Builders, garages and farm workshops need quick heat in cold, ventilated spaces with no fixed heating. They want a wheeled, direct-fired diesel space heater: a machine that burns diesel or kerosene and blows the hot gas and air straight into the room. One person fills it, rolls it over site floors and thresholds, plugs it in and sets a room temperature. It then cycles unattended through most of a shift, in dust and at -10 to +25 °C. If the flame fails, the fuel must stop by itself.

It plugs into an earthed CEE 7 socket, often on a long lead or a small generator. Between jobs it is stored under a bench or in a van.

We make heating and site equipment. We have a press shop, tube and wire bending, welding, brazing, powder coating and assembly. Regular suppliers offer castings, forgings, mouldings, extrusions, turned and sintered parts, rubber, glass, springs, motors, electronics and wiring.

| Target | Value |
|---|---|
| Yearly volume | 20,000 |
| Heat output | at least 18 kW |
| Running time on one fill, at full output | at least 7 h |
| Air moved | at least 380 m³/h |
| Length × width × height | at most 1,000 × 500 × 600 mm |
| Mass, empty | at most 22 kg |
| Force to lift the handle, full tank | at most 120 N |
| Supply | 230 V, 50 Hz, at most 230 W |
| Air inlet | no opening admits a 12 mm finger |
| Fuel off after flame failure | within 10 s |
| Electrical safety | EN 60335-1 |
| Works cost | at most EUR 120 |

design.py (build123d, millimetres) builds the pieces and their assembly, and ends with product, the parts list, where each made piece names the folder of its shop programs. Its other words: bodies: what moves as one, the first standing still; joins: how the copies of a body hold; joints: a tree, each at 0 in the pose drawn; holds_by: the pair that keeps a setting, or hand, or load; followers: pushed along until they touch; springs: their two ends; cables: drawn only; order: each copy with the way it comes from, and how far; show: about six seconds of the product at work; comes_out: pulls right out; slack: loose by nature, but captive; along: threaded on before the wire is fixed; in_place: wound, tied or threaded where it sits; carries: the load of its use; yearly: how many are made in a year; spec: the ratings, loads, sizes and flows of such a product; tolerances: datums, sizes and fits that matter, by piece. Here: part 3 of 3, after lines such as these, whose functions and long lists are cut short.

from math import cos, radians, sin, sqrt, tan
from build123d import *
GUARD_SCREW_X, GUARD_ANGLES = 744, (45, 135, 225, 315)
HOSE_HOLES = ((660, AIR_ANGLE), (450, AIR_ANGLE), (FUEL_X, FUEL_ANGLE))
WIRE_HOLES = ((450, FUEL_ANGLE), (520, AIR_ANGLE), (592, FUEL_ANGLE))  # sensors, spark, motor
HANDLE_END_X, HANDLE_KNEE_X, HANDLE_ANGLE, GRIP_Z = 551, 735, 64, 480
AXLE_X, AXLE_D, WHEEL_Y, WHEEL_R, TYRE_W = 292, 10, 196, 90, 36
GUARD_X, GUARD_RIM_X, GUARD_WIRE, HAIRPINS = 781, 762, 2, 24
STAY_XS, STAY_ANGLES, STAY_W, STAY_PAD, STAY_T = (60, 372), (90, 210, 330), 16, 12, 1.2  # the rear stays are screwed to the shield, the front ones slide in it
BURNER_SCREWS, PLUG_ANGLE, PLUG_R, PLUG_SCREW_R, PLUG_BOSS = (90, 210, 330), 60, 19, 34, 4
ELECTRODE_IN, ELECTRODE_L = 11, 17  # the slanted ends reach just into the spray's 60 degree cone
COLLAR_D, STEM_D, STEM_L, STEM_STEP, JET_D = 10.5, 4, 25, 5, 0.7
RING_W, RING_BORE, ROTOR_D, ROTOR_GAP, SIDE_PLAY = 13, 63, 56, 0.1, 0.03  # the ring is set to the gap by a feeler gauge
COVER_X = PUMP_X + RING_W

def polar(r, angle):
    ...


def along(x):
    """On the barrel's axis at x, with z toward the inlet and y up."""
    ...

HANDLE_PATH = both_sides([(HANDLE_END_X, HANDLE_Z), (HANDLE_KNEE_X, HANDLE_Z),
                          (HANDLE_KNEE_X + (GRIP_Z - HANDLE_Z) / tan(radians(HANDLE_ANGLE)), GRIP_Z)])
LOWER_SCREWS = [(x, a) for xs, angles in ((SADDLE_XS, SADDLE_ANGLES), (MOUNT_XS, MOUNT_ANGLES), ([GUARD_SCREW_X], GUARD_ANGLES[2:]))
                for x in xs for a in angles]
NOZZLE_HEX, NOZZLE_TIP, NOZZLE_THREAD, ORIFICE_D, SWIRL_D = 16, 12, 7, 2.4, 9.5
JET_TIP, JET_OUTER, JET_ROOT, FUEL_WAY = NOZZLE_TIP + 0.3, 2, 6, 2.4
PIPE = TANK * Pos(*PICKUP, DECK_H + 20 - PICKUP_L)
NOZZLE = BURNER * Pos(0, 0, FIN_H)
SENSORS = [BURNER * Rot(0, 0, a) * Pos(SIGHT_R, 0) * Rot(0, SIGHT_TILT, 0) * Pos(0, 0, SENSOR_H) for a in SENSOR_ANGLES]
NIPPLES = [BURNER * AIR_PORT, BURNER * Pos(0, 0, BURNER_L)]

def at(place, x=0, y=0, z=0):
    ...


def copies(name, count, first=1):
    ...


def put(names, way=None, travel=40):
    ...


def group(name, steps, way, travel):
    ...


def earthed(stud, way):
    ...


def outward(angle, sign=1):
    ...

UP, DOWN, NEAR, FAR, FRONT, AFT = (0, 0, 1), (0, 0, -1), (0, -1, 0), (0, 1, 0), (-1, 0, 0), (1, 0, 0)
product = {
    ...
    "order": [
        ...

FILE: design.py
        *[step for k, way in ((1, NEAR), (2, FAR)) for step in [
            put(f"Spacer-{k}", way, 70), *group(f"wheel {k}", [put(f"Wheel hub-{k}"), put(f"Tyre-{k}", way)], way, 50),
            put(f"Axle washer-{k}", way, 20), put(f"Axle clip-{k}", FRONT, 16), put(f"Wheel trim-{k}", way)]],
        put("Gauge grommet-1", UP, 10), put("Probe grommet-1", AFT, 10), put("Room probe-1", AFT, 20), put("Fuel gauge-1", UP, 110),
        *group("pickup", [put("Pickup tube-1"), put("Small grommet-1", UP, 28), put("Pickup filter-1", DOWN, 12)], UP, 130),
        *group("strainer", [put("Strainer mesh-1"), put("Strainer-1", DOWN, 75)], UP, 75),
        *group("cap", [put("Cap ring-1"), put("Cap shell-1", UP, 20), put(["Cap seal-1", "Vent valve-1"], DOWN, 20)], UP, 20),
        put("Gland-1", AFT, 12), put("Gland nut-1", FRONT, 12), *earthed(1, FRONT), *earthed(2, FRONT),
        *group("lower shell", [put("Lower shell-1"), put("Earth stud-5", DOWN, 12), *earthed(5, DOWN)], UP, 60),
        *[put(f"Saddle screw-{k + 1}", outward(a, -1), 15) for k, (_, a) in enumerate(LOWER_SCREWS[:4])],

        *[put(f"Shell grommet-{k + 1}", outward(a), 8) for k, (_, a) in enumerate(HOSE_HOLES + WIRE_HOLES)],
        put(copies("Clip nut", 4), NEAR, 15), put(copies("Clip nut", 4, 5), FAR, 15),
        *group("motor and pump", [
            put(["Motor-1", "Motor shaft-1"]), put("Rotor-1", AFT, 16), put("Pump ring-1", AFT, 16), put(copies("Ring screw, thread lock", 2), AFT, 24),
            put(copies("Vane", 4), AFT, 16), put("Pump cover-1", AFT, 10), put(copies("Pump screw, thread lock", 6), AFT, 24),
            put(["Intake filter-1", "Output filter-1"], AFT, 12), put("Lint filter-1", AFT, 8), put("Filter gasket-1", AFT, 8),
            put("Filter cover-1", AFT, 8), put(copies("Filter screw", 4), AFT, 20), put(["Relief ball-1", "Test plug, thread sealant-1", "Hose elbow-1"], AFT, 30),
            put("Relief spring-1", AFT, 24), put("Relief screw, locking patch-1", AFT, 14),
            *group("fan", [put("Fan hub-1"), put("Fan-1", FRONT, 10), put(copies("Fan rivet", 3), AFT, 12)], FRONT, 30), put("Fan set screw, thread lock-1", FAR, 10),
            put("Motor mount-1", DOWN, 30), put(copies("Motor screw, thread lock", 4), DOWN, 16), put("Capacitor-1", UP, 30), put("Capacitor screw-1", UP, 14)], UP, 120),
        *[put(f"Mount screw-{k + 1}", outward(a), 14) for k, (_, a) in enumerate(LOWER_SCREWS[4:8])],

        *group("chamber", [
            put("Chamber-1"), *[put([f"Chamber stay-{k + 1}", f"Chamber stay-{k + 4}"], outward(a), 10) for k, a in enumerate(STAY_ANGLES)], put("Nose cone-1", FRONT, 20),
            *group("rear plate", [put("Rear plate-1"), put(copies("Sensor bracket", 2), AFT, 20), put(copies("Weld nut", 3), FRONT, 8)], AFT, 20),
            *group("shield", [put("Heat shield-1"), put(copies("Chamber hanger", 2), NEAR, 10), put(copies("Chamber hanger", 2, 3), FAR, 10)], FRONT, 380),
            *[put(f"Shield screw-{k + 1}", outward(a), 14) for k, a in enumerate(STAY_ANGLES)],
            *group("burner", [
                put("Burner head-1"), put("Hose nipple-1", Plane(NIPPLES[0]).z_dir, 10), put("Hose nipple-2", AFT, 10),
                *group("nozzle", [put("Nozzle head-1"), put("Nozzle stem-1", AFT, 20), put("Seal washer-1", AFT, 24), put("Seal spring-1", AFT, 24),
                                  put("Seal washer-2", AFT, 14), put("Seal sleeve-1", AFT, 12)], FRONT, 45)], AFT, 20),
            put("Earth lug-6", AFT, 12), put(copies("Burner screw", 3), AFT, 30),
            {"put": ["Spark plug-1"], "path": [[10.5, 0, 0], [ELECTRODE_L, *polar(ELECTRODE_IN, PLUG_ANGLE)], [20, 0, 0]]},
            put("Spark plug screw-1", AFT, 16),
            *[put(names, Plane(SENSORS[k]).z_dir, 12) for k, name in enumerate(("Overheat cut-out-1", "Photocell-1")) for names in (name, copies("Sensor screw", 2, 2 * k + 1))]], UP, 120),
        {"put": ["Air hose-1", "Fuel hose-1"], "in_place": "threaded"}, {"put": copies("Hose clip", 2), "along": "Air hose-1"}, {"put": copies("Hose clip", 2, 3), "along": "Fuel hose-1"},
        *group("panel", [
            put("Control panel-1"), put(copies("Standoff", 4) + ["Earth stud-3"], FAR, 12), *earthed(3, FAR),
            put("Display window-1", FAR, 8), put(["Switch-1", "Switch rocker-1"], NEAR, 32),
            *group("board", [put("Control board-1"), put("Power module-1", FAR, 10), put(["Potentiometer-1", "Potentiometer shaft-1"], NEAR, 10), put(["Lamp-1", "Display-1"], NEAR, 10)], FAR, 30),
            put(copies("Board screw, thread lock", 4), FAR, 10), put("Knob-1", NEAR, 16)], NEAR, 50),
        put(copies("Cover screw", 4), NEAR, 14),
        *group("back cover", [put("Back cover-1"), put("Earth stud-4", NEAR, 12), *earthed(4, NEAR),
                              put("Igniter-1", NEAR, 20), put(copies("Igniter screw", 2), FAR, 14)], FAR, 50),
        put(copies("Cover screw", 4, 5), FAR, 14),
        *group("guard", [put("Guard rim-1"), put(copies("Guard wire", HAIRPINS), AFT, 10), put(["Guard ring-1", "Guard plate-1"], AFT, 10),
                         *[put(f"Guard tab-{k + 1}", outward(a), 10) for k, a in enumerate(GUARD_ANGLES)]], AFT, 40),
        put("Upper shell-1", UP, 120), put(copies("Seam screw, thread lock", 8), UP, 16),
        *[put(f"Guard screw-{k + 1}", outward(a), 14) for k, a in enumerate(GUARD_ANGLES)],
        put("Mains plug-1", NEAR, 40),
    ],
    "spec": {
        "size": [None, 2 * (WHEEL_Y + TYRE_W / 2 + 4), None], "volts": 230, "watts": 190, "rpm": 2800, "hot": {"Nose cone-1": 800, "Chamber-1": 450},
        "flows": [
            {"of": "air", "bar": 0.32, "in": at(along(COVER_X), ROTOR_D / 2 + 1, -2, 1.5), "out": at(NOZZLE, (JET_OUTER + ORIFICE_D) / 4, 0, 0.5 - NOZZLE_TIP), "bore": (ORIFICE_D - JET_OUTER) / 2},
            {"of": "diesel", "bar": 0, "in": at(PIPE, z=-4), "out": at(NOZZLE, z=0.5 - JET_TIP), "bore": JET_D},  # sucked at about 0.05 bar below the air outside
        ],
        "loads": [{"on": "Handle-1", "newtons": 120, "way": UP, "at": [HANDLE_PATH[2][0], 0, GRIP_Z]}],
    },
    "tolerances": {"Rotor": {"datums": [[0, 20, SIDE_PLAY]], "features": [{"at": [0, 20, RING_W - SIDE_PLAY], "place": 0.035}]}},
    "carries": [{"on": ["Tank bottom-1"], "newtons": 160}],
    "show": [
        {"move": {"switch": 20}, "seconds": 0.5}, {"light": True, "seconds": 0.5}, {"move": {"dial": -110}, "seconds": 1.5},
        {"move": {"fan": 2160}, "seconds": 3.5, "steady": True},
    ],
}
